Builders of machine-tool loading cells need a floor-mounted six-axis robot arm that lifts heavy workpieces between closely spaced machines. Long-reach arms of this payload waste floor space there and foul the neighbouring guards. We would sell the arm to these builders, who add their own grippers and guarding and put it on plinths that they already make.

The cells run two or three shifts in coolant mist and chips. Cables must not hang where a workpiece can catch them. Gripper signals (24 V, eight inputs and eight outputs) and 6 bar air must be available at the elbow. The servo cabinet stands outside the cell and is supplied separately. If the control fails, the arm must still be caught at the ends of its base turn.

We are a machine works that assembles by hand with a hoist. Tooling that pays only above a few thousand pieces a year is out.

| Target | Value |
|---|---|
| Volume | 400 a year |
| Payload | 50 kg at the tool, and 15 kg on the elbow |
| Load moments on the three wrist axes | 206, 206 and 127 N m |
| Reach to the wrist centre | 1359 mm |
| Speeds, base to tool | 175, 175, 175, 250, 250 and 355°/s |
| Base turn | ±180° |
| Repeatability | ±0.1 mm |
| Mass without cabinet | 600 kg at most |
| Base with its sockets | 700 x 600 mm at most |
| Protection | IP54 |
| Motor supply | 200 V three-phase |
| Tool face | ISO 9409-1-100-6-M8 |
| Plinth | four M20 on 388 x 460 mm |
| Factory cost without cabinet | 18,000 dollars at most |

## Design

**Reach, and the pull on the shoulder**

I put the shoulder 150 mm in front of the base axis and 565 mm up. That leaves 1209 mm for two links. Links of 400 and 809 mm would leave a dead zone of 409 mm round the shoulder, which is useless between close machines. I take a 600 mm lower arm and a forearm that ends 585 mm forward of J3 and 170 mm below it. Its true length is √(585² + 170²) = 609 mm, and 150 + 600 + 609 = 1359 mm.

The wrist moment of 206 N m puts the 490 N payload 0.42 m beyond the wrist centre. I estimate 109 kg for the lower arm, 65 kg for the elbow and 28 kg for everything beyond it. Stretched out level, J2 holds 490 x 1.63 + 275 x 1.21 + 785 x 0.65 + 1069 x 0.3 = about 1960 N m, with the 15 kg on the elbow included. A 22 N m motor through 137:1 at 80% gives 2410 N m. A balancer would therefore only add parts and take room behind the arm. The 35 N m brake holds 35 x 137 = 4795 N m.

J3 could be driven from the turret through a parallel link. That would take its 10 kg motor off the elbow, but this saves only 10 x 9.81 x 0.6 = 59 N m at J2, and the link would restrict the folding. The motor goes in the elbow. J3 needs 490 x 1.03 + 275 x 0.61 + 785 x 0.05 = about 710 N m and gets 9.5 x 134.75 x 0.8 = 1020 N m.

J1 carries no weight about its axis. The stretched arm has roughly 295 kg m², so the reducer's 4900 N m peak brings it to 175°/s in about 0.18 s, before the rotor's own inertia is counted. The arm's weight tilts the J1 bearing with about 2360 N m, and the bearing is rated for 8820.

**Where the motors stand**

The J1 motor is 230 mm long and the reducer's seat is only 170 mm above the floor, so the motor can't stand under it. Behind the reducer, with the room for the cables kept, it would push the sockets back by its 174 mm width, to about 790 mm overall. I stand it in the turret, beside the axis. A 26:102 gear pair leaves the middle of J1 open for cables, and J3 gets the same arrangement with 24:88.

J2 is different, and cost decides it. A hollow joint needs a gear pair, a bearing, a pipe and a seal. I put the J2 motor on the axis of a solid reducer, with no gear pair between them, and lead the cables round it in a cast duct with a sheet lid. J1 and J2 share one motor type, and the three wrist axes share another.

All six reducers are bought cycloidal units whose main bearings also carry the joint; J5 has a ball bearing on the opposite side as well. Most of the reduction comes last, which keeps gear backlash small at the tool. The 0.08 mm in J1's mesh becomes 0.08 / 102 / 34 x 1534 = 0.035 mm at the stretched flange.

**Three drives through one wrist**

Motors in the forearm would be easier to gear, but their cables would have to survive J4's ±360°. I keep all three in the elbow, so no cable goes past it. At J3's own height they would block the harness where it comes through the joint. This is why the forearm hangs 170 mm lower.

J4 is driven by a hollow reducer. A tube shaft for J5 and a solid shaft for J6 run through it. J5 turns the corner through mitre gears. J6 goes on through a mitre pair, three 26-tooth spur gears and another mitre pair. Its last reducer is 59:1, so at the 400 N m peak these small gears carry 400 / 59 / 0.8 = 8.5 N m. The price is coupling: the controller must turn the J5 motor with J4, and the J6 motor with both.

The 4 N m motors give 320, 300 and 230 N m, against 206, 206 and 127. The fastest is J6's: 355 / 6 x 80.5 = 4760 rpm, and about 4870 with the other two axes moving, against 5000.

The forearm is thinnest where its 56 mm bore starts to narrow, at 82 mm outside, with a section modulus of 42,400 mm³. I estimate 1760 N m at J4 in an emergency stop. Even if all of that acted here, it would give 42 MPa, half the yield strength of untreated A356.

**Castings for 400 a year**

Die-casting dies are out, and weldments of these shapes would cost hours of welding on every arm. Sand castings need only patterns and cores. Most flat sides get 1.2° of draft and machined faces 2 mm of stock. Several core openings serve later as hatches, closed by laser-cut sheet.

The base is grey iron; the turret and lower arm are ductile iron, because their seats and lugs take the shocks of the J2 and J3 stops. From the elbow outward I use A356. I estimate 40 kg of castings there; in iron they would weigh 66 kg more and take the arm to about 611 kg.

Each reducer is centred by a spigot or a recess, and its dowels only clock it. Their slots run along the radius, 1 mm longer than wide, so that dowel and spigot don't fight. Friction carries the torque. At J2, 18 M12 screws at about 60 kN each hold 0.15 x 60,000 x (12 x 0.112 + 6 x 0.087) = 16,800 N m, against a peak of 6000. The forearm's 12 M6 at the wrist are much closer: 0.15 x 7500 x 12 x 0.05 = 675 N m against J4's 660. They need more clamping force or size before release.

Spur gears are turned, hobbed and case-hardened from 16MnCr5. Mitre gears are bought as lapped pairs.

**Twist in the harness**

Power, encoder and tool cables, earth and air run inside the arm. The bundle for the elbow is 31 mm across, and the turret motors' cables lie beside it as far as the turret. The cable is rated for ±360° per metre. Across J1 the harness hangs free from a slack loop in the base to a saddle 550 mm above the floor: 482 mm in a gentle bow and 50 mm of bend, so 180 / 0.532 = 338°/m. Across J3 it is laid untwisted at mid-range: 112.5 / 0.326 = 345°/m.

**Catching a full turn**

A fixed block 26 mm long and a 30 mm peg at 208 mm radius would cost 15° of the turn. I let the peg push a sliding stop 31 mm to either side, and it is caught at 180.8°. The drive's peak gives 4900 / 0.208 = 24 kN. The peg is soft S355, so that it bends in a crash and spares the castings. J2 meets rubber buffers, and J3 a sleeved pin.

**Building and servicing it**

The J1 reducer goes into the turret, the turret onto the base, and the harness is drawn up through J1. Then come the J1 and J2 motors, the lower arm, the elbow built on a bench, the wrist gearbox with its motors, the shafts, the forearm and the wrist. Grease, the rest of the harness and the covers follow. Every motor comes out with its gear on once its cover is off, J4's after the other two wrist motors. Two plugs in the wrist body give access to the screws of the first mitre gears, so their shims can be changed.

**Check against the brief**

- Payload and wrist moments: met by the torques above.
- Elbow load: met. The drives carry the 15 kg, and it is mounted on top of the elbow housing, on four M8 holes 80 x 90 mm apart. The bare wall of 12 mm would be too thin for holes drilled 17 mm deep, so they stand in two cast pads about 12 mm high. At 20 N m the four screws clamp with about 50 kN, and friction holds 0.15 x 50,000 = 7500 N against the load's 150 N. Short screws keep the chips out of the holes until they are used.
- Reach: met, 1359 mm.
- Speeds: every motor stays below its top speed, but the duty under load is to be tested. Lifting at full stretch and full speed, J2 draws 1960 x 3.05 / 0.8 = 7.5 kW for a moment, from a 4.5 kW motor, J3 2.7 kW from 2 kW, and J5 206 x 4.36 / 0.7 = 1.3 kW from 1.2 kW. Torque curves and heating over a full cycle must first show that these motors suffice, or larger ones go in.
- Base turn: met, ±180°, with the stop at 180.8°. The catch at full speed is missed by my own sum: the stretched, loaded arm brings 295 x 3.05² / 2 = 1370 J, before the rotor's share, and I estimate that the peg takes up only about 1000 J. Before release the peg and its stop must give way over a longer path and so take all of this, the rotor's share and the motor's push included; a merely stronger peg would jolt the castings and J4's bearing harder. A test at full speed must show that the arm is caught and that the harness stands the extra turn. The model doesn't have this change yet: it still has the peg and stop with the shorter path.
- Repeatability: to be tested.
- Mass: met, 545 kg.
- Base: met, about 617 x 544 mm over stop housing, battery box and side screws.
- IP54: to be tested.
- Supply, elbow signals and air, tool face and plinth: met, with 200 V motors, 36 poles for sixteen 24 V signals, a 6 bar line, six M8 on a 100 mm circle and four M20 on 388 x 460 mm.
- Cables: met inside the arm. The gripper's lines beyond the elbow have no guide yet; their route must be agreed with the builders.
- Two or three shifts: life not shown. It must be worked out for reducers, bearings and harness from the builders' cycle, still to be asked for.
- Volume: suited to sand casting; foundry capacity is still to be confirmed.
- Cost: not costed. The direct J2 drive, shared motors, sand castings and sheet covers serve it. Quotes must settle it before release.

Weak spots that stay open:

- The harness has little margin. Without the bends, the runs across J1 and J3 would see 373 and 393°/m, so nothing may be tied there. The cable maker must confirm that the bends share the twist; otherwise the free runs must be longer. It needs thin-walled cores, and changing it means taking out the J1 motor.
- J4's bearing reaches 1760 of its 1960 N m in an emergency stop. The catch on the peg isn't in this estimate and must be worked out; above 1960, J4 needs a larger reducer.
- At 24 kN the peg's outer fibres already yield: 24,000 x 53 / 2651 = 480 MPa. It does not fold, but it must be inspected after any hard stop. The new peg must bear this push without yielding.
- The elbow's side cover may lift by 0.02 mm between its screws. The room behind it holds no grease, and the gasket, squeezed from 1 to 0.8 mm, should still close the gap; the IP54 test must show that it keeps the coolant mist out.

design.py (build123d, millimetres) builds the pieces and their assembly, and ends with product, the parts list, where each made piece names the folder of its shop programs. Its other words: bodies: what moves as one, the first standing still; joins: how the copies of a body hold; joints: a tree, each at 0 in the pose drawn; stops: copies that meet at the end of a range; couples: gears, screws, belts and cables; cables: drawn only; order: each copy with the way it comes from, and how far; show: about six seconds of the product at work; stands: false if it is held, hung or bolted down; mounted: what a wall, door or bench holds; yearly: how many are made in a year; spec: the ratings, loads, sizes and flows of such a product; drives: what moves each axis; tools: tool points with their payload. Part 1 of 4:

FILE: design.py
"""Six-axis robot arm: short-arm version, 50 kg payload, 1359 mm reach."""

import functools
import math
from bisect import bisect
from itertools import accumulate
from typing import NamedTuple

from build123d import *


X, Y, Z = Vector(1, 0, 0), Vector(0, 1, 0), Vector(0, 0, 1)


def polar(r, angle):
    return r * math.cos(math.radians(angle)), r * math.sin(math.radians(angle))


def ring(d, count, start=0):
    return [polar(d / 2, start + 360 * k / count) for k in range(count)]


def grid(dx, dy, x=0, y=0):
    return [(x + a * dx / 2, y + b * dy / 2) for a, b in ((1, 1), (-1, 1), (-1, -1), (1, -1))]


def rect(x0, x1, y0, y1):
    return [(x0, y0), (x1, y0), (x1, y1), (x0, y1)]


def both_sides(half):
    """An outline that is symmetric about x, from its half on +y."""
    return [*half, *[(p[0], -p[1], *p[2:]) for p in reversed(half)]]


def clipped(side, corner):
    """A square with its corners cut off."""
    a, b = side / 2, side / 2 - corner
    return both_sides([(a, b), (b, a), (-b, a), (-a, b)])


def frame(origin, axis, x=X):
    return Plane(origin, x_dir=x, z_dir=axis)


def flip(at):
    return frame(at.origin, -at.z_dir, at.x_dir)


def beside(at, x, y, z=0):
    return frame(at.from_local_coords((x, y, z)), at.z_dir, at.x_dir)


def side(y, x=0, z=0):
    """A plane that faces -y and reads in x and z."""
    return frame((x, y, z), -Y)


def radial(at, d, angle, z):
    """A plane that looks outward from a round face about the axis of `at`."""
    return frame(at.from_local_coords((*polar(d / 2, angle), z)), at.from_local_coords(polar(1, angle)) - at.origin, at.z_dir)


class Bolts(NamedTuple):
    """A set of ISO 4762 screws: `at` is the joint face and looks toward the heads, which bear `grip` above it."""
    m: int
    length: float
    grip: float
    at: Plane
    points: list

    @property
    def reach(self):
        return self.length - self.grip

    def places(self, link=Location()):
        return [link * self.at.location * Pos(x, y, self.grip) for x, y in self.points]

    def seen_from(self, piece):
        return self._replace(at=Plane(piece.location.inverse() * self.at.location))


class Reducer(NamedTuple):
    """A two-stage cycloidal unit. z = 0 is the face of its case, the output lies toward +z; sizes are (diameter, height).
    A dowel clocks the case and one the carrier: `pins` is their diameter and the x of each."""
    spigot: tuple
    flange: tuple
    body: tuple
    carrier: tuple
    hollow: float
    ratio: float
    pins: tuple


class Motor(NamedTuple):
    """An AC servo motor. z = 0 is its flange face, the shaft points to +z."""
    side: float
    corner: float
    flange: float
    circle: float
    spigot: tuple
    stator: float
    brake: float
    encoder: tuple
    shaft: tuple
    end_thread: int
    rated: float
    peak: float


class Mesh(NamedTuple):
    """A spur stage."""
    module: float
    pinion: int
    wheel: int
    width: float

    @property
    def distance(self):
        return self.module * (self.pinion + self.wheel) / 2

    @property
    def ratio(self):
        return self.wheel / self.pinion


# ---------------------------------------------------------------- standards
# Socket screws are grade 12.9, and go in with thread locker. Covers that have no gasket go on with liquid sealant.
# In and on the aluminium castings they are tightened to 5 (M5), 9 (M6), 20 (M8) and 38 N m (M10) only, half of what strips the thread or sinks the head.
# The M8 of the elbow's side cover get 5 N m, which squeezes its gasket and doesn't crush it.
PITCH = {3: 0.5, 4: 0.7, 5: 0.8, 6: 1, 8: 1.25, 10: 1.5, 12: 1.75, 16: 2, 20: 2.5}
TAP_DRILL = {3: 2.5, 4: 3.3, 5: 4.2, 6: 5, 8: 6.8, 10: 8.5, 12: 10.2, 16: 14}
CLEARANCE = {3: 3.4, 4: 4.5, 5: 5.5, 6: 6.6, 8: 9, 10: 11, 12: 13.5, 16: 17.5, 20: 24}
HEAD = {3: (5.5, 2.5), 4: (7, 3), 5: (8.5, 4), 6: (10, 5), 8: (13, 6), 10: (16, 8), 12: (18, 10), 16: (24, 14), 20: (30, 17)}  # ISO 4762: across, key
KEYS = {12: (4, 1.8), 19: (6, 2.8), 25: (4, 1.8), 30: (8, 3.3), 40: (6, 2.8)}  # DIN 6885 by shaft: width, depth in the hub; hollow shafts take a smaller key
BEARINGS = {"6000": (10, 26, 8), "6001": (12, 28, 8), "6801": (12, 21, 5), "6901": (12, 24, 6), "6905": (25, 42, 9), "6808": (40, 52, 7), "6814": (70, 90, 10), "6816": (80, 100, 10)}
C3_BEARINGS = {"6000": 19, "6001": 22, "6801": 6}  # grams, a third of them in the inner ring; these run fast and are pressed on both rings, so they have the larger internal clearance
DRAFT, LEAST_DRAFT = 1.2, 1.05  # the castings' flat sides lean by this
STOCK = 2  # on cast faces that are machined
LEAD = 0.5  # lead-in chamfers
PILOT_PLAY = 0.06  # a spigot in its recess
PRESS, RUBBER_STRETCH = 0.03, 1.03  # a rubber ring or sleeve is drawn so much smaller than its seat
BEARING_GRIP, SMALL_BEARING_GRIP = 0.01, 0.008  # k5 on a shaft, N7 in a housing
BEARING_SLIDE = 0.02  # G7 in a housing, for a bearing that goes in on its shaft
DOWEL_LENGTH, DOWEL_GRIP, DOWEL_PLAY = {6: 16, 8: 20}, 0.02, 0.03  # ISO 2338; half of it is pressed in
SLOT_PLAY, SLOT_RUN = 0.05, 1  # the slot of a dowel that only clocks: so much wider than the dowel, and longer than wide
SEAL_LEAD = (2, 6)  # DIN 3760: the cone that opens a lip, high and long
CIRCLIPS, CIRCLIP_T, CIRCLIP_SLOT, CIRCLIP_END = {10: (9.6, 1.5, 3, 2.4), 12: (11.5, 1.7, 3.4, 3.3)}, 1, 1.1, 2.5  # DIN 471: groove, plier holes, lug, gap; the shaft beyond what it holds
BACKLASH = 0.04  # of a mesh, in modules; each gear gives half. The flanks are honed after hardening, and are drawn as hobbed
SHIM, SPACER_SHIM = 0.5, 1  # DIN 988; picked at assembly, to set the mitre gears' backlash and to clamp the J5 shaft's bearing
BONDED_SEALS, BONDED_SEAL_T = {6: (6.7, 11), 8: (8.7, 14)}, 1
O_RING_GROOVE = (1.4, 0.8)  # wide and deep, in cords: squeezed by a fifth, and filled to 70%
GASKET, GASKET_FITTED = 1, 0.8

# ---------------------------------------------------------------- the skeleton
SHOULDER = Vector(150, 0, 565)
ARM_LENGTH, ARM_LEAN = 600, 21
ELBOW_DROP, FOREARM_REACH, FLANGE_REACH = 170, 585, 175
ARM = frame(SHOULDER, Y, Vector(math.sin(math.radians(ARM_LEAN)), 0, math.cos(math.radians(ARM_LEAN))))  # x along the lower arm, y forward
ELBOW = Plane(ARM.from_local_coords((ARM_LENGTH, 0, 0)))
WRIST = beside(ELBOW, FOREARM_REACH, 0, -ELBOW_DROP)

# ---------------------------------------------------------------- drives
MAIN_MOTOR = Motor(174, 20, 16, 200, (114.3, 5), 135, 52, (90, 43), (30, 79), 10, 22, 76)
ELBOW_MOTOR = Motor(130, 18, 12, 145, (110, 5), 118, 50, (80, 43), (19, 38), 8, 9.5, 30)
WRIST_MOTOR = Motor(90, 6, 9, 100, (80, 3), 95, 40, (64, 40), (19, 60), 6, 4, 14)
SHAFT_SHOULDER = 2  # a motor shaft's shoulder above its flange
PINION_HUBS = {MAIN_MOTOR: 44, ELBOW_MOTOR: 41, WRIST_MOTOR: 30}  # the shafts reach to the pinions' teeth
END_WASHERS = {10: (10.5, 36, 6), 8: (8.4, 23, 4), 6: (6.4, 25, 4), 4: (4.3, 16, 2)}  # hardened; by the end bolt's thread
J1_UNIT = Reducer((316, 8), (368, 83), (368, 83), (260, 90), 71, 34, (8, 170, 115))
J2_UNIT = Reducer((300, 10), (360, 18), (280, 63), (250, 73), 33, 137, (8, 169, 100))
J3_UNIT = Reducer((200, 8), (252, 26), (212, 34), (196, 45), 61, 36.75, (8, -116, -73))
J4_UNIT = Reducer((160, 5), (186, 22), (158, 59), (136, 65), 31, 44, (6, 87, 45))
J5_UNIT = Reducer((144, 17), (170, 12), (170, 12), (124, 22), 0, 49, (6, 79, 51))  # its carrier and input both look toward -z
J6_UNIT = Reducer((80, 4), (130, 10), (120, 44), (100, 50), 0, 59, (6, -56, 26))
J1_MESH, J3_MESH, WRIST_MESH, TRANSFER_MESH = Mesh(2, 26, 102, 18), Mesh(2, 24, 88, 16), Mesh(1.5, 24, 54, 10), Mesh(1.5, 26, 26, 10)
J6_MESH = Mesh(1.5, 33, 45, 10)  # most of J6's reduction comes last, so that the small gears of the wrist carry 9 N m at most
EFFICIENCY = 0.8

# ---------------------------------------------------------------- base
BASE_TOP, BASE_REAR_TOP, HUMP_TOP, BASE_CEILING, FOOT = 145, 108, 178, 118, 20
BASE_WALLS = both_sides([(223, 172, 14), (158, 180, 24), (150, 259, 12), (-135, 259, 12)])
BASE_REAR = both_sides([(-100, 186, 6), (-243, 186, 16), (-243, 259, 10), (-308, 259, 8), (-317, 252, 6), (-335, 252, 8)])
FRONT_FOOT = [(130, 158, 4), (220, 158, 4), (229, 240, 24), (207, 267.5, 24), (150, 267.5, 10)]
REAR_FOOT = [(-250, 170, 4), (-128, 170, 4), (-128, 257, 4), (-250, 254, 4)]
HUMP = (rect(-331, -98, -183, 183), rect(-328, -165, -160, 160))  # at its foot, at its top
HUMP_SHOULDERS = (rect(-330, -246, -225, 225), rect(-326, -252, -156, 156))
SIDE_PAD = rect(-92, 62, -264, 264)
FORK_HOLES, PAD_SEAT = grid(130, 97, -16, 73.5), 260  # M12, for the lifting brackets; their screws stay in them
PAD_BOLTS = [Bolts(12, 12, 0, frame(Y * way * PAD_SEAT, Y * way, -X * way), [(-x * way, z) for x, z in FORK_HOLES]) for way in (-1, 1)]
CORNER_POCKET, CORNER_BOLTS = (92, 142, 202, 270), Bolts(12, 12, 0, Plane.XY.offset(131), [(116, 228), (116, -228)])
BASE_ROOM = both_sides([(200, 154), (138, 160), (128, 236), (-112, 236), (-112, 164), (-313, 164)])
BASE_POCKETS = [rect(-313, -259, 130 * way, 236 * way) for way in (1, -1)]
BASE_RIBS, BASE_RIB = (50, 130), (16, 60)  # angles; thickness, depth
FLOOR_BOLTS, FLOOR_WASHER = Bolts(20, FOOT, FOOT, Plane.XY, grid(388, 460)), (21, 37, 3)  # M20 x 50, drawn down to the floor only
BASE_BACK = frame((-337, 0, 88), -X, -Y)  # the connector face
BASE_PLATE, BASE_WINDOW, BASE_PLATE_T = (264, 148), (236, 108), 5
BASE_PLATE_BOLTS = Bolts(6, 16, BASE_PLATE_T, BASE_BACK, grid(240, 126) + grid(48, 126))

# ---------------------------------------------------------------- J1
J1_AT = frame((0, 0, 260), -Z)
J1_SEAT = J1_AT.origin.Z - J1_UNIT.carrier[1]
J1_CASE_BOLTS = Bolts(12, 90, 69, J1_AT, ring(340, 16, 11.25))
J1_CARRIER_BOLTS = Bolts(16, 60, 34, J1_AT.offset(J1_UNIT.carrier[1]), ring(200, 12, 15))
J1_WHEEL_AT, J1_WHEEL_BORE = flip(J1_AT).offset(14), 88
J1_WHEEL_BOLTS = Bolts(6, 20, 11, J1_WHEEL_AT, ring(120, 6))
J1_BEARING_AT = J1_WHEEL_AT.offset(J1_MESH.width + 3)
J1_SEAL, J1_SEAL_AT = (70, 90, 10), J1_BEARING_AT.offset(12)
J1_PIPE = (70, 60, 149, 100)  # outside, bore, length, flange
PIPE_FLANGE, PIPE_PILOT = 6, 8
J1_PIPE_BOLTS = Bolts(5, 16, PIPE_FLANGE, J1_CARRIER_BOLTS.at, ring(86, 4, 45))
J1_MOTOR_ANGLE = 257
ADAPTER_AT, ADAPTER_T, ADAPTER_PILOT, ADAPTER_BORE = Plane((*polar(J1_MESH.distance, J1_MOTOR_ANGLE), 346)), 20, (74, 5), 68
ADAPTER_SHIFT = 6  # its bore lies toward the cover, so that the motor lifts out past the roof with its pinion on
ADAPTER_BOLTS = Bolts(6, 16, 7 + BONDED_SEAL_T, beside(ADAPTER_AT, 0, -ADAPTER_SHIFT), ring(90, 6))
ADAPTER_DOWEL = (0, -46)
J1_MOTOR_AT = flip(ADAPTER_AT.offset(ADAPTER_T))
J1_MOTOR_BOLTS = Bolts(12, 35, MAIN_MOTOR.flange, flip(J1_MOTOR_AT), ring(MAIN_MOTOR.circle, 4, 45))
J1_PINION_RECESS = (37, 12)  # its end washer lies in it, 1 from the shaft's end
ROOF_PORT, ROOF_PLUG = beside(ADAPTER_AT, *J1_MOTOR_BOLTS.points[1], 274), (16, 12)  # a straight driver reaches the rear bolt through it
# The turret's dog pushes the trailing stop along its housing, so that J1 has its full turn, and brings it to the end 0.8 degrees beyond.
# The dog is of mild steel and holds the drive's peak, 24 kN. In a crash it bends, at 35 to 49 kN, and is then renewed.
# It takes up only about 1 kJ, and the stretched, loaded arm brings at least 1.4 kJ at full speed: before release the dog and its stop must give way over a longer path.
STOP_AT, STOP_SUNK, STOP_TRAVEL, STOP_PLAY = Plane((208, 0, 168)), 6, 31, 0.2
STOP_HORN, STOP_FOOT = (22, 26, 48), (34, 45, 12)  # wide, long and high
STOP_HOUSING, STOP_HOUSING_T = both_sides([(23, 58, 10), (8, 88, 10), (-31, 88, 10), (-31, 66, 10), (-22, 30, 30)]), 26
STOP_BOLTS = Bolts(16, 35, 10, STOP_AT, [(-15, 72), (-15, -72)])
DOG_AT, DOG = frame((-STOP_AT.origin.X, 0, J1_AT.origin.Z), -Z), (30, 48, 62)  # across, pressed in, standing out
MARK_ANGLE, MARK_RADIUS = 198, 303
MARK_AT = frame((*polar(198, MARK_ANGLE), J1_AT.origin.Z), -Z, Vector(*polar(1, MARK_ANGLE)))
MARK_T, MARK_WIDTH = 6, 34
MARK_BOLTS = Bolts(5, 16, MARK_T, MARK_AT, [(-1, 9), (-1, -9)])
POST_TAP, POST_NUT = 24, (10, 16, 8.4)  # ISO 4032: one locks the stud, one the post
POST_AT, POST, POST_STUD = Plane((*polar(MARK_RADIUS, MARK_ANGLE), HUMP_TOP - 1)), (20, 45, 30), (10, 60, 14)  # post: across, long, above the base; stud: thread, long, screwed in

# ---------------------------------------------------------------- turret and J2
TURRET_FOOT = [(0, 250), (210, 250), (210, 274), (199, 282, 8), (195, 292, 8), (195, 375, 16), (0, 379)]
TURRET_FLOOR, TURRET_ROOF, GEAR_ROOF = 311, 366, 298  # inside
PLATE_D, PLATE_FRONT, PLATE_BACK = 361, -25, 15
SKIRT = [(306, 478), (182, 290), (-70, 290), (-28, 560), (150, 560)]
TROUGH = [(285, 688), (287, 458), (198, 330), (-207, 330), (-260, 398), (-259, 577), (-136, 610), (30, 686)]
TROUGH_ROOM = [(274, 677), (276, 462), (192, 342), (-201, 342), (-249, 402), (-248, 568), (-132, 599), (32, 675)]
BAY = [(51, 350), (51, 408), (-34, 477, 180), (-34, 607), (-208, 607, 72), (-178, 350)]  # the back wall is set back round the harness, clear of the J2 reducer
BAY_ROOM = [(40, 354), (40, 404), (-44, 472, 190), (-44, 596), (-196, 596, 61), (-168, 354)]
BAY_WEB = [(30, 385), (75, 415), (-10, 595), (-45, 595), (-45, 450)]  # joins the bay's side to the shoulder plate
BAY_FLOOR, BAY_BACK = 27, 38
COVER_SLOPE = 31
COVER_AT = frame((0, -37, 675), Vector(0, -math.cos(math.radians(COVER_SLOPE)), math.sin(math.radians(COVER_SLOPE))))  # y runs up the slope
COVER_RIM = [(283, 12), (283, -250), (194, -390), (-203, -390), (-256, -320), (-256, -116), (-135, -78), (26, 12)]
COVER_OPENING = [(257, -14), (257, -242), (180, -365), (-190, -365), (-230, -312), (-230, -136), (-125, -103), (34, -14)]
COVER_FLANGE, COVER_WALL = 7, 5
COVER_BOLTS = Bolts(8, 16, COVER_FLANGE, COVER_AT, [(31, 0), (116, 0), (201, 0), *[(270, -82 * k) for k in range(4)], (228, -312), *[(186 - 96 * k, -378) for k in range(5)], (-244, -316), (-244, -215), (-244, -126), (-130, -90), (-48, -43)])
COVER_FACETS = [  # a point on each, and the way it looks
    ((0, 0, 666), (0, 0, 1)), ((0, -283, 0), (0, -1, 0)), ((259, -45, 673), (1, -0.025, 0.015)), ((200, -283, 0), (0.62, -0.79, 0)),
    ((259, -168, 473), (0.84, -0.385, -0.39)), ((0, -231, 366), (0, -0.66, -0.75)), ((45, -283, 0), (-0.14, -0.99, 0)),
    ((-190, -250, 597), (-0.4, 0.16, 0.9)), ((-180, -250, 603), (-0.29, -0.05, 0.95)), ((-232, -200, 412), (-1, -0.025, 0.015)), ((-190, -250, 0), (-0.85, -0.52, 0)),
    ((-192, -231, 366), (-0.8, -0.35, -0.49))]
J2_AT = frame(SHOULDER + Y * PLATE_BACK, Y)
J2_CASE_BOLTS = Bolts(12, 35, J2_UNIT.flange[1], J2_AT, [polar(169, 5 + 10 * k) for k in range(36) if k % 6 not in (3, 4)])
J2_MOTOR_AT = frame(SHOULDER - Y * 45, Y)
J2_MOTOR_BOLTS = Bolts(12, 35, MAIN_MOTOR.flange, flip(J2_MOTOR_AT), ring(MAIN_MOTOR.circle, 4, 45))
BUFFER_AT, BUFFER = frame((188, 60, 343), X, Y), (50, 24, 10, 14)  # across, high, stud, its length
REAR_BUFFER_AT = Plane((-75, 125, 522))  # each buffer is met half a degree beyond J2's range
P_CLIPS = (11, 6)  # a pair on one screw holds the cables of each turret motor
P_CLIP_W, P_CLIP_WALL, P_CLIP_TAB, P_CLIP_REACH = 12, 2.3, 1.8, 8.5  # its screw lies so far from the cable
CLIP_BOLTS = [Bolts(5, 12, 2 * P_CLIP_TAB, side(y, x, z), [(0, 0)]) for x, y, z in ((-205, -28, 490), (30, -28, 540))]
DUCT_AT = frame(SHOULDER + Y * 213, Y)  # the duct and its lid
DUCT_MOUTH, DUCT_WINDOW = (-235, 220), (70, 62)
DUCT_OUTLINE = [(-312, 280, 18), (-160, 280, 30), (58, 48, 40), (68, -26, 40), (26, -68, 40), (-44, -62, 40), (-312, 160, 30)]
DUCT_ROOM = [(-298, 266, 8), (-166, 266, 20), (45, 42, 28), (53, -21, 28), (20, -53, 28), (-39, -48, 28), (-298, 167, 18)]
DUCT_DEPTH, DUCT_FLOOR, LID_T = 62, 8, 3
DUCT_BOLTS = Bolts(8, 20, DUCT_FLOOR, DUCT_AT, grid(98, 62, *DUCT_MOUTH))
LID_BOLTS = Bolts(5, 12, LID_T, DUCT_AT.offset(DUCT_DEPTH), [(-280, 272.5), (-185, 272.5), (-60, 162.5), (37, 59.5), (42, -41), (-10, -57.5), (-170, 52), (-304.5, 200)])

# ---------------------------------------------------------------- lower arm: x along it, y forward, z along the joints
ARM_PARTING = 160
ARM_ROWS = [(30, -145, 145, 58, 172), (110, -134, 134, 56, 194), (180, -119, 119, 66, 204), (262, -109, 109, 127, 205), (400, -104, 104, 133, 208), (470, -107, 107, 143, 214), (600, -116, 116, 145, 213)]
ARM_ROOM_ROWS = [(168, -108, 108, 80, 192), (262, -98, 98, 140, 195), (400, -93, 93, 143, 198), (455, -92, 92, 152, 204), (485, -80, 80, 154, 204)]
ARM_HUB = [(0, 48), (150.5, 48), (152.5, 51), (154.5, ARM_PARTING), (154, 172), (146, 180), (0, 180)]
ARM_HEAD = [(0, 140), (122, 140), (124.5, 143), (125, ARM_PARTING), (124.5, 186), (110, 218), (0, 218)]
ARM_HEAD_FACE = 142  # machined, for the running gap over the J3 case
ARM_WEB, ARM_COVER_Z, HATCH_Z, ARM_CHAMBER = 22, 216, 207, 176
HUB_RIBS, HUB_RIB, HUB_BOSS = (120, 240), 14, (140, 28, 184)  # angles, thickness; the boss for a hose bracket: radius, across, height
MOUTH_NECK, V_RING = (102, 204, 211), (6, 9)  # the seat of the V-ring that seals the cable way on J2: across, from, to; its section, high and wide
J2_FACE = PLATE_BACK + J2_UNIT.carrier[1]
J2_CARRIER_BOLTS = Bolts(12, 45, ARM_WEB, Plane.XY.offset(J2_FACE), [polar(r, group + a) for group in (60, 180, 300) for r, a in ((112, -18), (112, -6), (112, 6), (112, 18), (87, -9), (87, 9))])
ARM_STOP = [(114, 110), (141, 174), (171, 174), (192, 100), (160, 60)]  # the root of the lug that meets the buffer
ARM_STOP_HEAD = [(129, 151), (152, 206), (170, 198), (183, 154), (160, 140)]  # covers all of the buffer's face
ARM_REAR_STOP = [(129, -106), (203, -153), (216, -142), (216, -85), (129, -85)]
J3_LUGS, J3_LUG, J3_LUG_FOOT = ((175.5, 1), (-62, -1)), (131, 163, 28), 126  # angle of each face, and the side of its metal; from, to, thick
HATCH, HATCH_WINDOW = rect(178, 302, -62, 62), rect(198, 282, -44, 44)
HATCH_BOLTS = Bolts(6, 12, LID_T, Plane.XY.offset(HATCH_Z), grid(104, 104, 240))
ARM_COVER_D = 212
ARM_COVER_BOLTS = Bolts(6, 12, LID_T, Plane((ARM_LENGTH, 0, ARM_COVER_Z)), ring(195, 6, 30))

# ---------------------------------------------------------------- elbow: the origin lies on J3
J3_AT, J3_RANGE = frame(Y * 105, Y), (-168, 57)
J3_FACE = J3_AT.origin.Y + J3_UNIT.carrier[1]
J3_CARRIER_BOLTS = Bolts(12, 35, 15, Plane((ARM_LENGTH, 0, J3_FACE)), ring(146, 9))
J3_WHEEL_AT, J3_WHEEL_BORE = flip(J3_AT).offset(29), 78
J3_WHEEL_BOLTS = Bolts(6, 16, 9, J3_WHEEL_AT, ring(108, 6))
J3_BEARING_AT = J3_WHEEL_AT.offset(J3_MESH.width + 2)
J3_SEAL, J3_SEAL_AT = (60, 80, 8), J3_BEARING_AT.offset(11)
J3_PIPE = (60, 50, 118, 88)
J3_PIPE_BOLTS = Bolts(5, 16, PIPE_FLANGE, J3_CARRIER_BOLTS.at, ring(75, 4, 45))
J3_MOTOR_ANGLE = 175
J3_CASE_BOLTS = Bolts(8, 40, J3_UNIT.flange[1], J3_AT, ring(232, 18, 190)[1:-1])  # none over the pinion
J3_CASE_WALL = 34
J3_STOP_AT, J3_STOP_PIN, J3_STOP_SLEEVE = frame((106, 121, -100), Y), (20, 50), (30, 15)  # meets a lug of the lower arm just beyond each end of J3's range
J3_MOTOR_AT = beside(frame(Y * 30, Y), *polar(J3_MESH.distance, J3_MOTOR_ANGLE))  # on a pad, so that its bolts end short of the grease
J3_MOTOR_BOLTS = Bolts(8, 25, ELBOW_MOTOR.flange, flip(J3_MOTOR_AT), ring(ELBOW_MOTOR.circle, 4, 45))
ELBOW_PARTING, ELBOW_SIDE, ELBOW_FRONT, BELLY = 60, -186, 122, (-140, 116)
ELBOW_BOX = [(-120, 107, 70), (131, 70, 14), (131, -92, 14), (-30, -98, 20), (-64, -122, 20), (-151, -120, 30), (-242, -57, 24), (-232, 20, 60), (-210, 68, 40)]
ELBOW_ROOM = [(-120, 96, 60), (102, 63, 8), (102, -82, 8), (-34, -88, 20), (-68, -112, 12), (-148, -110, 20), (-231, -52, 16), (-222, 18, 50), (-202, 60, 30)]
ELBOW_BELLY = [(130, -60, 8), (130, -286.8), (120, -286.8, 6), (-42, -187), (-156, -187, 8), (-202, -98, 8), (-150, -60, 8)]
ELBOW_BOSS = [(0, 12), (100, 12), (122, 26), (132, 45), (133, ELBOW_PARTING), (132, 80), (127, 107), (0, 107)]
SIDE_COVER = [(-117, 100, 60), (81, 72, 12), (81, -86, 12), (-32, -92, 20), (-66, -116, 14), (-149, -114, 24), (-235, -54, 16), (-226, 18, 50), (-205, 63, 30)]
SIDE_OPENING = [(-115, 76, 40), (57, 51, 8), (57, -63, 8), (-41, -70, 20), (-73, -94, 8), (-154, -93, 20), (-211, -44, 8), (-203, 14, 30), (-186, 49, 16), (-160, 65, 20)]
SIDE_COVER_T = 4
SIDE_BOLTS = Bolts(8, 16, SIDE_COVER_T + GASKET_FITTED, side(ELBOW_SIDE), [(-114, 85), (-23, 74), (69, 61), (69, -7), (69, -74), (-37, -80), (-70, -104), (-145, -102), (-222, -48), (-195, 54)])
ELBOW_FACE = frame(X * ELBOW_FRONT, X, Y)  # reads in y and z
LOAD_BOLTS = Bolts(8, 12, 0, frame((0, -70, 99.5), Vector(37, 0, 251).normalized(), Vector(251, 0, -37).normalized()), grid(80, 90, 10))  # for 15 kg on top of the elbow, along its slope; their screws stay in them until then
OUTLET_AT, OUTLET_PLATE, OUTLET_WINDOW, OUTLET_T = beside(ELBOW_FACE, -55, 3), (228, 110), (182, 64), 4
OUTLET_BOLTS = Bolts(8, 16, OUTLET_T, OUTLET_AT, [(x, y) for x in (-103, 0, 103) for y in (-44, 44)])
MOTOR_WINDOW = [(-68, -66), (31, -66), (31, -157), (95, -157), (95, -254), (-95, -254), (-95, -157), (-68, -157)]
SEAM_KNEE, SEAM_SLOPE = Vector(-40, 0, -180), 32
SEAM_FLAT = frame(SEAM_KNEE, -Z)
SEAM_SLANT = frame(SEAM_KNEE, Vector(-math.sin(math.radians(SEAM_SLOPE)), 0, -math.cos(math.radians(SEAM_SLOPE))), Vector(math.cos(math.radians(SEAM_SLOPE)), 0, -math.sin(math.radians(SEAM_SLOPE))))
TRAY_FLANGE = 7
TRAY_FLAT_BOLTS = Bolts(6, 20, TRAY_FLANGE, SEAM_FLAT, [(-68, 131), (-68, -107)])
TRAY_SLANT_BOLTS = Bolts(6, 20, TRAY_FLANGE, SEAM_SLANT, [(x, y) for x in (74, 148) for y in (131, -107)])
TRAY_FACETS = [((0, 0, -286), (0, 0, -1)), ((-152, 0, -180), (-0.9, 0, -0.44)), ((-118, 0, -250), (-0.64, 0, -0.77)), ((0, -124, -180), (0, -1, -0.025)), ((0, 101.5, -180), (0, 1, -0.025)), ((104, 0, -262), (0.6, 0, -0.8))]

# ---------------------------------------------------------------- wrist gearbox and forearm: z along J4
GEARBOX_AT = beside(ELBOW_FACE, 0, -ELBOW_DROP)
GEARBOX_DEPTH, GEARBOX_BACK, GEARBOX_ROOM = 73, 19, 33  # both walls are thicker than their tapped holes are deep
GEARBOX = [(-140, 113, 22), (124, 113, 16), (108, -80, 24), (60, -113, 24), (-140, -113, 22)]
GEARBOX_CHIN = ((108, -80, 16), (0.72, -0.56, 0.41))  # the facet under the far side
GEARBOX_BOLTS = Bolts(10, 40, 22, Plane.XY, [(-116, 88), (-118, 8), (-116, -62), (62, 91), (100, 50), (-82, 93)])  # gearbox bolted on as a casting of its own
GEARBOX_DOWELS = [(-116, -27), (70, 55)]
WRIST_MOTOR_ANGLES = {"J4": 108, "J5": 217.5, "J6": 322.5}
WRIST_MESHES = {"J4": WRIST_MESH, "J5": WRIST_MESH, "J6": J6_MESH}
PINION_HOLE = 57
WRIST_GEAR_PLANES = {"J4": 54, "J5": 38, "J6": 25}
WRIST_MOTORS = {axis: Plane((*polar(WRIST_MESHES[axis].distance, angle), 0)) for axis, angle in WRIST_MOTOR_ANGLES.items()}
WRIST_MOTOR_BOLTS = Bolts(6, 20, WRIST_MOTOR.flange, flip(Plane.XY), [(at.origin.X + x, y - at.origin.Y) for at in WRIST_MOTORS.values() for x, y in ring(WRIST_MOTOR.circle, 4, 45)])
TAIL_SEAT, TAIL_FLOAT = (17, 23), 1  # the shafts are located at the wrist; their tail bearing slides in its seat
INNER_FLOAT = 0.8  # end room of the rear bearing in the J5 tube: only the pair at its nose locates the J6 shaft
TAIL_BEARING_Z = TAIL_SEAT[0] + TAIL_FLOAT
TAIL_END = TAIL_BEARING_Z + BEARINGS["6901"][2]
J4_AT = Plane.XY.offset(GEARBOX_DEPTH)
J4_CASE_BOLTS = Bolts(6, 35, J4_UNIT.flange[1], J4_AT, ring(174, 16, 11.25))
J4_HUB = 40
FOREARM_Z = GEARBOX_DEPTH + J4_UNIT.carrier[1]
CENTRE_Z = FOREARM_REACH - ELBOW_FRONT  # the wrist centre
WRIST_BACK = 150
FOREARM_LENGTH = CENTRE_Z - WRIST_BACK - FOREARM_Z
FOREARM_ROOT, FOREARM_NOSE, FOREARM_WAIST, FOREARM_BORE, FOREARM_RECESS = (146, 25), (116, 27), 80, 36, 4
FOREARM_SEAT_WIDTH = 6
FOREARM_SEATS = [(105, FOREARM_ROOT[1]), (87, FOREARM_LENGTH - FOREARM_NOSE[1] - FOREARM_SEAT_WIDTH)]  # turned behind each flange, for the screws' heads
FOREARM_BOLTS = Bolts(8, 40, FOREARM_ROOT[1], Plane.XY.offset(FOREARM_Z), ring(122, 16))

# ---------------------------------------------------------------- wrist: the origin is the wrist centre
WRIST_REAR = frame(-X * WRIST_BACK, -X, Y)
NOSE_BOLTS = Bolts(6, 40, FOREARM_NOSE[1], WRIST_REAR, ring(100, 12, 15))
NOSE_PILOT, NOSE_DOWEL = (60, 4), (50, 0)
BARREL, NECK, BARREL_END = 90, (72, 64), 40
J5_AT = side(-60)
J5_FACE = J5_AT.offset(-J5_UNIT.carrier[1])
J5_CAP_T, J5_DOME = 12, 36
J5_CASE_BOLTS = Bolts(6, 35, J5_UNIT.flange[1] + J5_CAP_T, J5_AT, ring(158, 16, 11.25))
J5_CARRIER_BOLTS = Bolts(8, 45, 33, J5_FACE, ring(102, 8, 22.5))
BIG_MITRE, SMALL_MITRE = (26, 9, 25, 35, 50), (16, 7, 12, 22, 26.5)  # module 2: teeth, face, bore, hub, apex to back
MITRE_MODULE, MITRE_GRIP = 2, 0.02  # the bores are finished P7
MITRE_SLIDE = 0.04  # off the shafts whose mitre gears go on by hand; the others are pressed on at the bench
MITRE_SET_SCREW = (5, 5, 44)  # in the large gear's hub: thread, length, from the apex
BIG_SEAT, SMALL_SEAT = BIG_MITRE[4] + SHIM, SMALL_MITRE[4] + SHIM  # from the apex to the bearing behind the gear
TUBE, SHAFT = (28, 16, 25), (14, 12)  # the J5 tube: outside, bore, ends; the J6 shaft: body, ends
KEY = (4, 10, 2.5)  # DIN 6885 A: square, long, sunk
TRANSFER = 2 * TRANSFER_MESH.distance
SLEEVE, SLEEVE_END, SLEEVE_LEAD = (36, 40), 61, (1, 3.5)  # spigot, journal; its outer end; the cone that opens the seal
CHEEK = (43, 63, 78)  # inner face, floor of the gear room, cover face
TRANSFER_GEAR_Y = 65
CHEEK_OUTLINE = [(-42, 22, 18), (-12, 46, 24), (92, 46, 18), (118, 20, 14), (118, -20, 14), (92, -46, 18), (-12, -46, 24), (-42, -22, 18)]
GEAR_ROOM = [(x, z, 27) for x, z in rect(-28, 101.5, -28, 28)]
CHEEK_SEAL = (40, 52, 7)
WRIST_COVER_T = 6  # stiff enough to press its gasket between the screws
WRIST_COVER_BOLTS = Bolts(5, 16, WRIST_COVER_T + GASKET_FITTED, frame(Y * CHEEK[2], Y), [(x, y * way) for x, y in ((-29, 23), (34, 38), (99, 29)) for way in (1, -1)])
IDLER_PIN = (10, 14, 12, 3)  # shank, collar, sunk, collar's height
SWING_RING = (174, 18)
J6_AT = frame(X * 105, X, Y)
J6_CASE_BOLTS = Bolts(6, 25, J6_UNIT.flange[1], J6_AT, [polar(69, corner + a) for corner in (45, 135, 225, 315) for a in (-8, 8)])
TOOL_FLANGE, TOOL_RECESS, TOOL_CIRCLE = (125, 24), (63, 6), 100  # ISO 9409-1-100-6-M8
TOOL_AT = J6_AT.offset(J6_UNIT.carrier[1])
TOOL_BOLTS = Bolts(6, 25, 13, TOOL_AT, ring(80, 12, 15))

SOCKET, SOCKET_HOLES, SOCKET_CUTOUT, SOCKET_FLANGE = (43, 80, 42), (32, 70), (35, 52), 5  # heavy-duty connector, size 6B
SIZE_24B, SIZE_SMALL = 60, -16  # so much longer
SOCKET_LEVER = (57, 12, 2)  # across, wide, thick
POWER_SOCKET, SIGNAL_SOCKET, OUTLET_SOCKETS = (-48, 32), (-70, -32), {(-70, 0): 0, (-6, 0): SIZE_SMALL}
BASE_SOCKETS = {POWER_SOCKET: SIZE_24B, SIGNAL_SOCKET: 0}  # both lie on their sides
BATTERY_AT, BATTERY_BOX, BATTERY_HOLES, BATTERY_BUSH = (73, 0), (74, 74, 74), (58, 92), (0, -24)
BATTERY_SUNK, BUSH = 30, (12, 4)  # the box reaches through the plate; the bush of its lead: across, long
BATTERY_OUTLET = (BATTERY_AT[0] + BATTERY_BUSH[0], BATTERY_AT[1] + BATTERY_BUSH[1])
BASE_AIR, OUTLET_AIR, AIR_UNION = (2, -26), (68, 18), (12, 14, 17, 12)  # thread, its length, across flats, high
BASE_SOCKET_BOLTS = Bolts(4, 10, SOCKET_FLANGE, BASE_BACK.offset(BASE_PLATE_T), [p for at, more in BASE_SOCKETS.items() for p in grid(SOCKET_HOLES[1] + more, SOCKET_HOLES[0], *at)] + grid(*BATTERY_HOLES, *BATTERY_AT))
OUTLET_SOCKET_BOLTS = Bolts(4, 10, SOCKET_FLANGE, OUTLET_AT.offset(OUTLET_T), [p for at, more in OUTLET_SOCKETS.items() for p in grid(SOCKET_HOLES[0], SOCKET_HOLES[1] + more, *at)])
MAIN_PLUG, ELBOW_PLUG, POWER_PLUG, SIGNAL_PLUG, PLUG_THREAD = (40, 46, 24, 48), (23, 28, 14, 34), (17, 22, 11, 26), (12, 16, 8, 20), 8  # thread, nut, height and length of the outlet

# ---------------------------------------------------------------- the harness is clamped in a saddle on each side of J1, J2 and J3
HARNESS_Z, DUCT_CLAMP_Z, ARM_HARNESS, HARNESS_BEND = 80, 31, (146, 160, 186), 40  # its height in the base, in the duct, and at the lower arm's foot, clamp and head
HARNESS_HALF, HARNESS_SIDE = 15.5, 26  # the radius of the round bundle; from its middle over the cables of the turret's motors
RISER_Y = 6  # the bundle lies so far off the J1 axis, beside those cables
LOOP_Z, LOOP_SLOPE, LOOP_BEND = 25, 35, 50  # the slack loop under J1: its lowest point, its way down, its radius
BAY_CLAMP, BAY_LEAN = (-90, 550), 35  # the turret's saddle stands where the harness bows to by itself, past the shoulder plate
BAY_FALL = (-176, -140, 330)  # its way down again: x at the crest, x and z at the foot
HEAD_RISE = (522, 206)  # in the lower arm's head it swings out toward the cover: from there, to this height on J3
CLAMP_BAR, SADDLE, CLAMP_HOLES = (80, 14, 3), (18, 82, 50), [(0, 33), (0, -33)]  # saddle: long, wide, groove
CLAMP_PAD = (48, 14, 6.5)  # sponge 10 thick, drawn as the bar squeezes it
CLAMP_RISE, CLAMP_GROOVE = HARNESS_HALF + CLAMP_PAD[2], 2 * HARNESS_HALF + CLAMP_PAD[2]
BASE_CLAMP = Bolts(5, 12, CLAMP_BAR[2], frame((-170, 0, HARNESS_Z - CLAMP_RISE), -Z), CLAMP_HOLES)
TURRET_PAD = (30, *CLAMP_PAD[1:])
TURRET_RISE, TURRET_GROOVE = HARNESS_SIDE + CLAMP_PAD[2], 31  # the harness stands on edge in this saddle, whose narrow groove keeps it from turning
TURRET_CLAMP = BASE_CLAMP._replace(at=Plane(side(RISER_Y - TURRET_RISE, *BAY_CLAMP).location * Rot(0, 0, 90 + BAY_LEAN)))
DUCT_CLAMP = BASE_CLAMP._replace(at=frame((DUCT_MOUTH[0] / 2, DUCT_MOUTH[1] / 2, DUCT_CLAMP_Z + CLAMP_RISE), Z, Vector(*DUCT_MOUTH)))
ARM_CLAMP = BASE_CLAMP._replace(at=Plane((240, 0, ARM_HARNESS[1] + CLAMP_RISE)))
SADDLE_T, SADDLE_TOP = 16, 42  # the elbow's saddle is a piece of its own, on a rib at the far side from the pipe, which leaves the harness its length to twist
SADDLE_BOLTS = Bolts(5, 25, SADDLE_T, side(-132), [(24, 34), (-24, 34)])
ELBOW_CLAMP = BASE_CLAMP._replace(at=frame((0, SADDLE_BOLTS.at.origin.Y - SADDLE_T / 2, -CLAMP_RISE), -Z, Y))
EARTH_LUG, EARTH_TERMINAL = rect(-29, 0, 26, 41), (5.3, 9.5, 1, 8.3, 21.8, 6.7)  # terminal: hole, ring, thickness; its sleeve from, to, across
BASE_EARTH, ARM_EARTH = (Bolts(5, 10, EARTH_TERMINAL[2], clamp.at, [(-22, 33.5)]) for clamp in (BASE_CLAMP, ARM_CLAMP))

# The grease goes in at a plug on the motor's side of each reducer, passes through it, and leaves at an outlet on the output's side; a second plug vents a gear room.
PLUG = Bolts(8, 10, BONDED_SEAL_T, Plane.XY, [(0, 0)])
J1_GREASE, J1_VENT = PLUG._replace(at=frame((190, 0, 291), X, Y)), PLUG._replace(at=frame((65, 178, 291), Y))
J2_GREASE = PLUG._replace(at=side(PLATE_FRONT + 1), points=[(130, 703)])
J3_GREASE, J3_VENT = PLUG._replace(at=frame(Y * 99, Y), points=[(-137, 10)]), PLUG._replace(at=beside(ELBOW_FACE, 72, 45, -1))
GEARBOX_GREASE = PLUG._replace(at=frame((-137, 0, 28), -X, Y), points=[(50, 0), (-28, 0)])
WRIST_GREASE, WRIST_VENT = PLUG._replace(at=frame((66, 69, -44), -Z)), PLUG._replace(at=Plane.XY.offset(J5_DOME - 12), points=[(42, 8)])
J6_GREASE = PLUG._replace(at=frame((TRANSFER, 18, -30), -Z))
OUTLET_PLUG, J2_OUTLET = (8, 8), polar(95, 140)  # J2's lies in its carrier, under a hole in the arm's web
CASE_OUTLETS = {unit: radial(Plane.XY, d - 1, angle, z) for unit, d, angle, z in ((J1_UNIT, J1_UNIT.body[0], 270, 74), (J3_UNIT, J3_UNIT.flange[0], 0, 19), (J4_UNIT, J4_UNIT.body[0], 270, 48), (J6_UNIT, J6_UNIT.body[0], 270, 34))}
SET_SCREW_PORT, END_SCREW_PORT = PLUG._replace(at=frame((-MITRE_SET_SCREW[2], 0, -28), -Z)), PLUG._replace(at=frame(X * 41, X, Y))  # a key reaches the screws of the first mitre gears through them
# At the zero of J2 to J6 two drilled marks stand side by side across the joint. They find the motor's turn, and its encoder the rest
WITNESS = (3, 1)  # across, deep

CASE_MARKS = {J2_UNIT: (J2_UNIT.body[0], 220, 27), J3_UNIT: (J3_UNIT.flange[0], 240, 22), J4_UNIT: (J4_UNIT.body[0], 90, 55), J6_UNIT: (J6_UNIT.body[0], 90, 40)}  # on a diameter, at an angle and a height
# The O-rings of the joint faces, as bore and cord; those round the spigots of motors and reducers follow from the spigot.
FACE_RINGS = {"Adapter": (75, 1.5), "J1 pipe": (71, 2), "J2 carrier": (140, 2.5), "J3 pipe": (61, 2), "J4 carrier": (64, 2), "Forearm": (61, 2), "J5 carrier": (115, 1.5), "J5 cap": (134, 2)}

# ================================================================ features
CUTS = []  # the machined features of the piece in hand, in their order; the programs are written from them


def outline(points, r=0):
    """A sketch through the points; a third number, or r, rounds that corner."""
    if sum(a[0] * b[1] - b[0] * a[1] for a, b in zip(points, [*points[1:], points[0]])) < 0:
        points = points[::-1]
    with BuildSketch() as sketch:
        Polygon(*[p[:2] for p in points], align=None)
        for p in points:
            if radius := p[2] if len(p) > 2 else r:
                fillet(sketch.vertices().sort_by_distance((*p[:2], 0))[0], radius)
    return sketch.sketch


def block(at, points, height, r=0, draft=DRAFT, edge=0, mode=Mode.ADD):
    """An outline extruded from a plane, with draft, and with its far edge rounded."""
    if height < 0:
        at, points, height = flip(at), [(p[0], -p[1], *p[2:]) for p in points], -height
    solid = extrude(outline(points, r), height, dir=Z, taper=draft, mode=Mode.PRIVATE).solid()
    if edge:
        solid = solid.fillet(edge, solid.faces().sort_by(Axis.Z)[-1].edges())
    add(solid.moved(at.location), mode=mode)


def turned(profile, at=Plane.XY, mode=Mode.ADD):
    """A profile of (radius, height) revolved about the plane's axis."""
    add(revolve(outline(profile), Axis.Y, mode=Mode.PRIVATE).moved(at.location * Rot(90, 0, 0)), mode=mode)


def draft_off(point, way, pull):
    """Cuts a face through the point on the parting, with draft toward both halves of the mould."""
    for half in (1, -1):
        split(bisect_by=Plane(point, z_dir=way + pull * half * math.tan(math.radians(LEAST_DRAFT))), keep=Keep.BOTTOM)


def drafted_flange(profile, at, pull):
    """A round body that is cast lying down, with stock on its face."""
    with BuildPart(mode=Mode.PRIVATE) as body:
        turned(profile, at)
        draft_off(at.offset(STOCK + max(profile)[0] * math.tan(math.radians(LEAST_DRAFT))).origin, at.z_dir, pull)
    add(body.part)


def boss(at, d, height, draft=DRAFT, mode=Mode.ADD):
    turned([(0, 0), (d / 2, 0), (d / 2 - abs(height) * math.tan(math.radians(draft)), height), (0, height)], at, mode)


def stepped(steps, start=0, lead=LEAD, inside=False):
    """The profile of a shaft or bore from its steps (diameter, height of its end), each outside corner chamfered."""
    way, points = -1 if inside else 1, []
    for k, (d, end) in enumerate(steps):
        low = k == 0 or (d - steps[k - 1][0]) * way > 2 * lead
        high = k == len(steps) - 1 or (d - steps[k + 1][0]) * way > 2 * lead
        points += [(d / 2 - way * lead, start), (d / 2, start + lead)] if low and lead else [(d / 2, start)]
        points += [(d / 2, end - lead), (d / 2 - way * lead, end)] if high and lead else [(d / 2, end)]
        start = end
    return points


def spigot(d, start, height):
    return [(d / 2, start), (d / 2, start + height - LEAD), (d / 2 - LEAD, start + height)]


def round_piece(outside, inside=None):
    """A turned body between two profiles; the programs follow the same two."""
    CUTS.append(("lathe", Plane.XY, dict(outside=outside, inside=inside)))
    solid_end = [(0, outside[-1][1])] * (not inside or inside[-1][0] == 0)
    turned([*outside, *solid_end, *(inside[::-1] if inside else [(0, outside[0][1])])])


def face(at, region, stock=STOCK + 1, r=0):
    """Mills the region down to the plane."""
    CUTS.append(("face", at, dict(region=region, stock=stock, r=r)))
    block(at, region, stock, r, draft=0, mode=Mode.SUBTRACT)


def bore(at, d, depth, fit=False, over=0.5, lead=0):
    """A round recess under the plane; `over` is how high metal may stand above it. A fit has its lead-in."""
    lead = lead or LEAD * fit
    CUTS.append(("bore", at, dict(d=d, depth=depth, fit=fit, over=over, lead=lead)))
    mouth = [(d / 2, -lead), (d / 2 + lead, 0), (d / 2 + lead, over)] if lead else [(d / 2, over)]
    turned([(0, -depth), (d / 2, -depth), *mouth, (0, over)], at, Mode.SUBTRACT)


def holes(at, points, profile):
    cutter = revolve(outline(profile), Axis.Y, mode=Mode.PRIVATE).solid()
    add([cutter.moved(at.location * Pos(x, y) * Rot(90, 0, 0)) for x, y in points], mode=Mode.SUBTRACT)


def drill(at, points, d, depth, over=0.5, flat=False):
    CUTS.append(("drill", at, dict(points=points, d=d, depth=depth, over=over, flat=flat)))
    holes(at, points, [(0, over), (d / 2, over), (d / 2, -depth), (0, -depth - 0.3 * d * (not flat))])


def ream(at, points, d, depth, flat=False):
    drill(at, points, round(d) - (0.3 if d <= 13 else 0.5), depth + 1, flat=flat)
    CUTS.append(("ream", at, dict(points=points, d=d, depth=depth)))
    holes(at, points, rect(0, d / 2, -depth, 0.5))


def dowel_holes(at, points, d, tight=False):
    ream(at, points, d + DOWEL_PLAY * (not tight), DOWEL_LENGTH[d] / 2 + 0.5 * (not tight))


def dowel_slot(at, point, d):
    """A spigot or dowel on the plane's axis centres the joint, and this dowel only clocks it: its slot runs along the radius."""
    width, depth = d + SLOT_PLAY, DOWEL_LENGTH[d] / 2 + 0.5
    floor = frame(at.from_local_coords((*point, -depth)), at.z_dir, at.from_local_coords(point) - at.origin)
    CUTS.append(("dowel_slot", floor, dict(width=width, length=width + SLOT_RUN, depth=depth)))
    with BuildSketch(floor) as slot:
        SlotOverall(width + SLOT_RUN, width)
    extrude(slot.sketch, depth + 0.5, mode=Mode.SUBTRACT)


def tap(at, points, m, depth, over=0.5, pilot=None):
    """Metric holes with `depth` of thread; the drill goes two pitches further, or to `pilot`."""
    d, pilot = TAP_DRILL[m], pilot or depth + 2 * PITCH[m]
    CUTS.append(("tap", at, dict(points=points, m=m, d=d, depth=depth, pilot=pilot, over=over)))
    holes(at, points, [(0, over), (m / 2, over), (m / 2, -depth), (d / 2, -depth), (d / 2, -pilot), (0, -pilot - 0.3 * d)])


def tapped(bolts, through=0):
    tap(bolts.at, bolts.points, bolts.m, through + 2 * PITCH[bolts.m] if through else bolts.reach + 2 * PITCH[bolts.m])


def cleared(bolts, sunk=0, d=None, from_joint=False):
    """Clearance holes, under a counterbore or spot face that is `sunk` deep."""
    seat = bolts.at.offset(bolts.grip)
    if sunk:
        drill(seat.offset(sunk), bolts.points, d or math.ceil(HEAD[bolts.m][0]) + 1, sunk, flat=True)
    at, points = (flip(bolts.at), [(x, -y) for x, y in bolts.points]) if from_joint else (seat, bolts.points)
    drill(at, points, CLEARANCE[bolts.m], bolts.grip + 1 + sunk * from_joint)


def grease_port(bolts, depth, sunk=3, thread=13.5):
    drill(bolts.at.offset(sunk), bolts.points, 15, sunk, flat=True)
    tap(bolts.at, bolts.points, bolts.m, thread, pilot=depth)


def witness(at):
    d, depth = WITNESS
    CUTS.append(("mark", at, dict(points=[(0, 0)], d=d, depth=depth)))
    holes(at, [(0, 0)], [(0, 1), (d / 2, 1), (d / 2, -depth), (0, -depth - 0.3 * d)])


def neck(at, d, height, wide=20):
    """Mills a cast boss to the diameter, down to a shoulder on the plane."""
    CUTS.append(("neck", at, dict(d=d, height=height, wide=wide)))
    turned([(d / 2 + wide, 0), (d / 2 + wide, height), *spigot(d, 0, height)[::-1]], at, Mode.SUBTRACT)


def circlip_groove(d, z):
    CUTS.append(("groove", Plane.XY, dict(d=CIRCLIPS[d][0], start=z, width=CIRCLIP_SLOT)))
    turned(rect(CIRCLIPS[d][0] / 2, d, z, z + CIRCLIP_SLOT), mode=Mode.SUBTRACT)


def faceted(facets, size, inset=0, edge=0, mode=Mode.ADD):
    """The body that lies behind all its facets."""
    solid = Solid.make_box(size, size, size, Plane(Vector(facets[0][0]) - Vector(size, size, size) / 2))
    for point, way in facets:
        solid = solid.split(Plane(point, z_dir=way).offset(-inset), Keep.BOTTOM)
    add(solid.fillet(edge, solid.edges()) if edge else solid, mode=mode)


def section(x, y0, y1, z0, z1, power, mid):
    """A superellipse across x, widest at the parting `mid`, both halves leaning in by twice the draft."""
    y, half, edges = (y0 + y1) / 2, (y1 - y0) / 2, []
    for high in (z1 - mid, z0 - mid):
        lean = math.tan(math.radians(2 * DRAFT)) * abs(high)
        turns = [k * math.pi / 400 for k in range(401)]
        rise = [abs(math.sin(t)) ** (2 / power) if 0 < k < 400 else 0 for k, t in enumerate(turns)]
        fine = [Vector(x, y + (half - lean * r) * math.copysign(abs(math.cos(t)) ** (2 / power), math.cos(t)), mid + high * r) for t, r in zip(turns, rise)]
        run = [0, *accumulate((b - a).length for a, b in zip(fine, fine[1:]))]
        spots = [(bisect(run, s := run[-1] * k / 12) - 1, s) for k in range(1, 12)]
        points = [fine[0], *(fine[i] + (fine[i + 1] - fine[i]) * ((s - run[i]) / (run[i + 1] - run[i])) for i, s in spots), fine[-1]]
        ways = [Vector(0, -lean, way * high).normalized() * (run[-1] / 12) for way in (1, -1)]
        edges.append(Edge.make_spline(points, ways, parameters=list(range(13)), scale=False))
    return Face(Wire(edges))


def flowing(rows, power, mid, count=16):
    """A loft along x through rows (x, y0, y1, z0, z1), taken at even steps on curves that never overshoot them."""
    steps = [b[0] - a[0] for a, b in zip(rows, rows[1:])]
    rates = [[(v - u) / h for u, v in zip(a, b)] for a, b, h in zip(rows, rows[1:], steps)]
    slopes = [rates[0], *([2 * p * q / (p + q) if p * q > 0 else 0 for p, q in zip(a, b)] for a, b in zip(rates, rates[1:])), rates[-1]]
    sections = []
    for i in range(count):
        x = rows[0][0] + i * sum(steps) / (count - 1)
        k = min(bisect([r[0] for r in rows], x), len(steps)) - 1
        t, h = (x - rows[k][0]) / steps[k], steps[k]
        row = [(1 + 2 * t) * (1 - t) ** 2 * a + t * (1 - t) ** 2 * h * p + t * t * (3 - 2 * t) * b + t * t * (t - 1) * h * q for a, b, p, q in zip(rows[k], rows[k + 1], slopes[k], slopes[k + 1])]
        sections.append(section(*row, power, mid))
    loft(sections)


def saddle(clamp, groove, high, earth=None, wide=SADDLE[2]):
    """Two posts and the groove between them, as cast; one post runs on into a lug for the earth screw."""
    with BuildPart() as posts:
        block(clamp.at.offset(STOCK - high), grid(*SADDLE[:2]), high, 4)
        if earth:
            block(clamp.at.offset(STOCK - high), [(x - 1.5, y + 1.5 * (y > 30) - 1.5 * (y < 30)) for x, y in EARTH_LUG], high, 4)
        block(clamp.at.offset(STOCK + 1), grid(2 * SADDLE[0], wide + 2), -groove - STOCK - 1, mode=Mode.SUBTRACT)
    return posts.part


def clamp_seat(clamp, earth=None):
    face(clamp.at, rect(-38 if earth else -17, 17, -SADDLE[1] / 2 - 0.75, SADDLE[1] / 2 + 0.75), r=7)
    tapped(clamp)
    if earth:
        tapped(earth)


def sealed_bore(at, d, depth, o_ring):
    """A spigot's recess with the groove of an O-ring round its mouth."""
    (hole, cord), (wide, deep) = FACE_RINGS[o_ring], O_RING_GROOVE
    bore(at, hole + 2 * wide * cord, deep * cord)
    bore(at.offset(-deep * cord), d, depth - deep * cord, fit=True)


def motor_seat(at, motor, bolts, through=0):
    """The spigot recess and tapped holes under a motor whose flange lies on `at`."""
    bore(flip(at), motor.spigot[0] + PILOT_PLAY, motor.spigot[1] + 1, fit=True)
    if bolts:
        tapped(bolts, through)


def reducer_seat(at, unit, bolts, through=0, depth=None):
    bore(at, unit.spigot[0] + PILOT_PLAY, depth or unit.spigot[1] + 1, fit=True)
    tapped(bolts, through)
    dowel_slot(at, (unit.pins[1], 0), unit.pins[0])


def carrier_dowel(at, unit):
    dowel_slot(at, (unit.pins[2], 0), unit.pins[0])


def carrier_seat(at, unit, depth):
    """The recess that centres a piece on the carrier whose face lies on `at`."""
    bore(at.offset(depth), unit.carrier[0] + PILOT_PLAY, depth, fit=True)
    carrier_dowel(at, unit)


def bearing_seat(at, name, depth=None, sliding=False):
    bore(at, BEARINGS[name][1] + (BEARING_SLIDE if sliding else -BEARING_GRIP), depth or BEARINGS[name][2], fit=True)


# ================================================================ castings
# Each has a skin (its outside as cast, with stock) and a room (its core, which runs on into the prints).
@functools.cache
def base_skin():
    floor = Plane.XY.offset(-STOCK)
    with BuildPart() as skin:
        block(floor, BASE_WALLS, BASE_TOP + STOCK, edge=7)
        block(floor, BASE_REAR, BASE_REAR_TOP + STOCK)
        for hump in (HUMP, HUMP_SHOULDERS):
            loft([Plane.XY.offset(z) * outline(corners, 24) for z, corners in zip((BASE_REAR_TOP - 2, HUMP_TOP - 2 * (hump != HUMP)), hump)])
        boss(Plane.XY.offset(J1_SEAT + 2), J1_UNIT.flange[0] + 14, 40, -DRAFT, Mode.SUBTRACT)
        turned([(0, BASE_TOP - 5), (204, BASE_TOP - 5), (190, BASE_TOP + 8), (184, J1_SEAT + 1), (154, J1_SEAT + 1), (152, J1_SEAT + 4 + STOCK), (0, J1_SEAT + 4 + STOCK)])
        for foot in (FRONT_FOOT, REAR_FOOT):
            for way in (1, -1):
                block(floor, [(x, way * y, r) for x, y, r in foot], FOOT + 2 * STOCK)
        block(floor, SIDE_PAD, BASE_TOP - 3, 8)
        block(floor, rect(-343, -300, -138, 138), HUMP_TOP - 6, 8)  # connector pad
        block(floor, rect(166, 222, -104, 104), STOP_AT.origin.Z + STOP_SUNK + STOCK, 8)  # pad of the trailing stop
        for way in (1, -1):
            block(CORNER_BOLTS.at.offset(STOCK), [(x, way * y) for x, y in rect(*CORNER_POCKET)], 20, 10, -3, mode=Mode.SUBTRACT)
    return skin.part


@functools.cache
def base_room():
    with BuildPart() as room:
        block(Plane.XY.offset(-STOCK), BASE_ROOM, BASE_CEILING + STOCK, 16, edge=10)
        block(Plane.XY.offset(BASE_CEILING - 20), rect(-309, -205, -146, 146), 59, 20, edge=10)
        for pocket in BASE_POCKETS:
            block(Plane.XY.offset(-STOCK), pocket, BASE_REAR_TOP - 14, 14, edge=10)
        for angle in BASE_RIBS:
            block(frame(Z * (BASE_CEILING + 1), -Z, Vector(*polar(1, angle))), rect(-330, 330, -BASE_RIB[0] / 2, BASE_RIB[0] / 2), BASE_RIB[1], mode=Mode.SUBTRACT)
        turned([(0, 20), (120, 20), (120, BASE_CEILING - 4), (150, BASE_CEILING - 4), (144, J1_CARRIER_BOLTS.at.origin.Z - J1_CARRIER_BOLTS.grip - STOCK), (0, J1_CARRIER_BOLTS.at.origin.Z - J1_CARRIER_BOLTS.grip - STOCK)])
        boss(Plane.XY.offset(60), J1_PIPE[3] + 12, 145)
        add(saddle(BASE_CLAMP, CLAMP_GROOVE, 66, BASE_EARTH), mode=Mode.SUBTRACT)
        for at in CORNER_BOLTS.points:
            boss(beside(CORNER_BOLTS.at, *at), 34, -28, mode=Mode.SUBTRACT)
        block(BASE_BACK.offset(-40), grid(*BASE_WINDOW), 60, 12, draft=0)
    return room.part


def make_base():
    with BuildPart() as base:
        add(base_skin())
        add(base_room(), mode=Mode.SUBTRACT)
        face(flip(Plane.XY), rect(-400, 300, -330, 330))
        cleared(J1_CARRIER_BOLTS, STOCK + 1, 28)
        clamp_seat(BASE_CLAMP, BASE_EARTH)
        bore(Plane.XY.offset(J1_SEAT + 4), 312, 0, over=STOCK + 1)
        carrier_seat(Plane.XY.offset(J1_SEAT), J1_UNIT, 4)
        cleared(FLOOR_BOLTS, STOCK + 1, 42)
        face(STOP_AT, rect(-44, 60, -STOP_HOUSING[1][1] - PILOT_PLAY, STOP_HOUSING[1][1] + PILOT_PLAY), STOP_SUNK + 1, 9)
        tapped(STOP_BOLTS)
        drill(POST_AT.offset(2), [(0, 0)], 22, 2, flat=True)
        tap(POST_AT, [(0, 0)], POST_STUD[0], POST_TAP)
        face(BASE_BACK, grid(420, 280), 7)
        tapped(BASE_PLATE_BOLTS)
        for bolts in (*PAD_BOLTS, CORNER_BOLTS):
            drill(bolts.at.offset(4), bolts.points, 22, 4, flat=True)
            tapped(bolts)
    return base.part
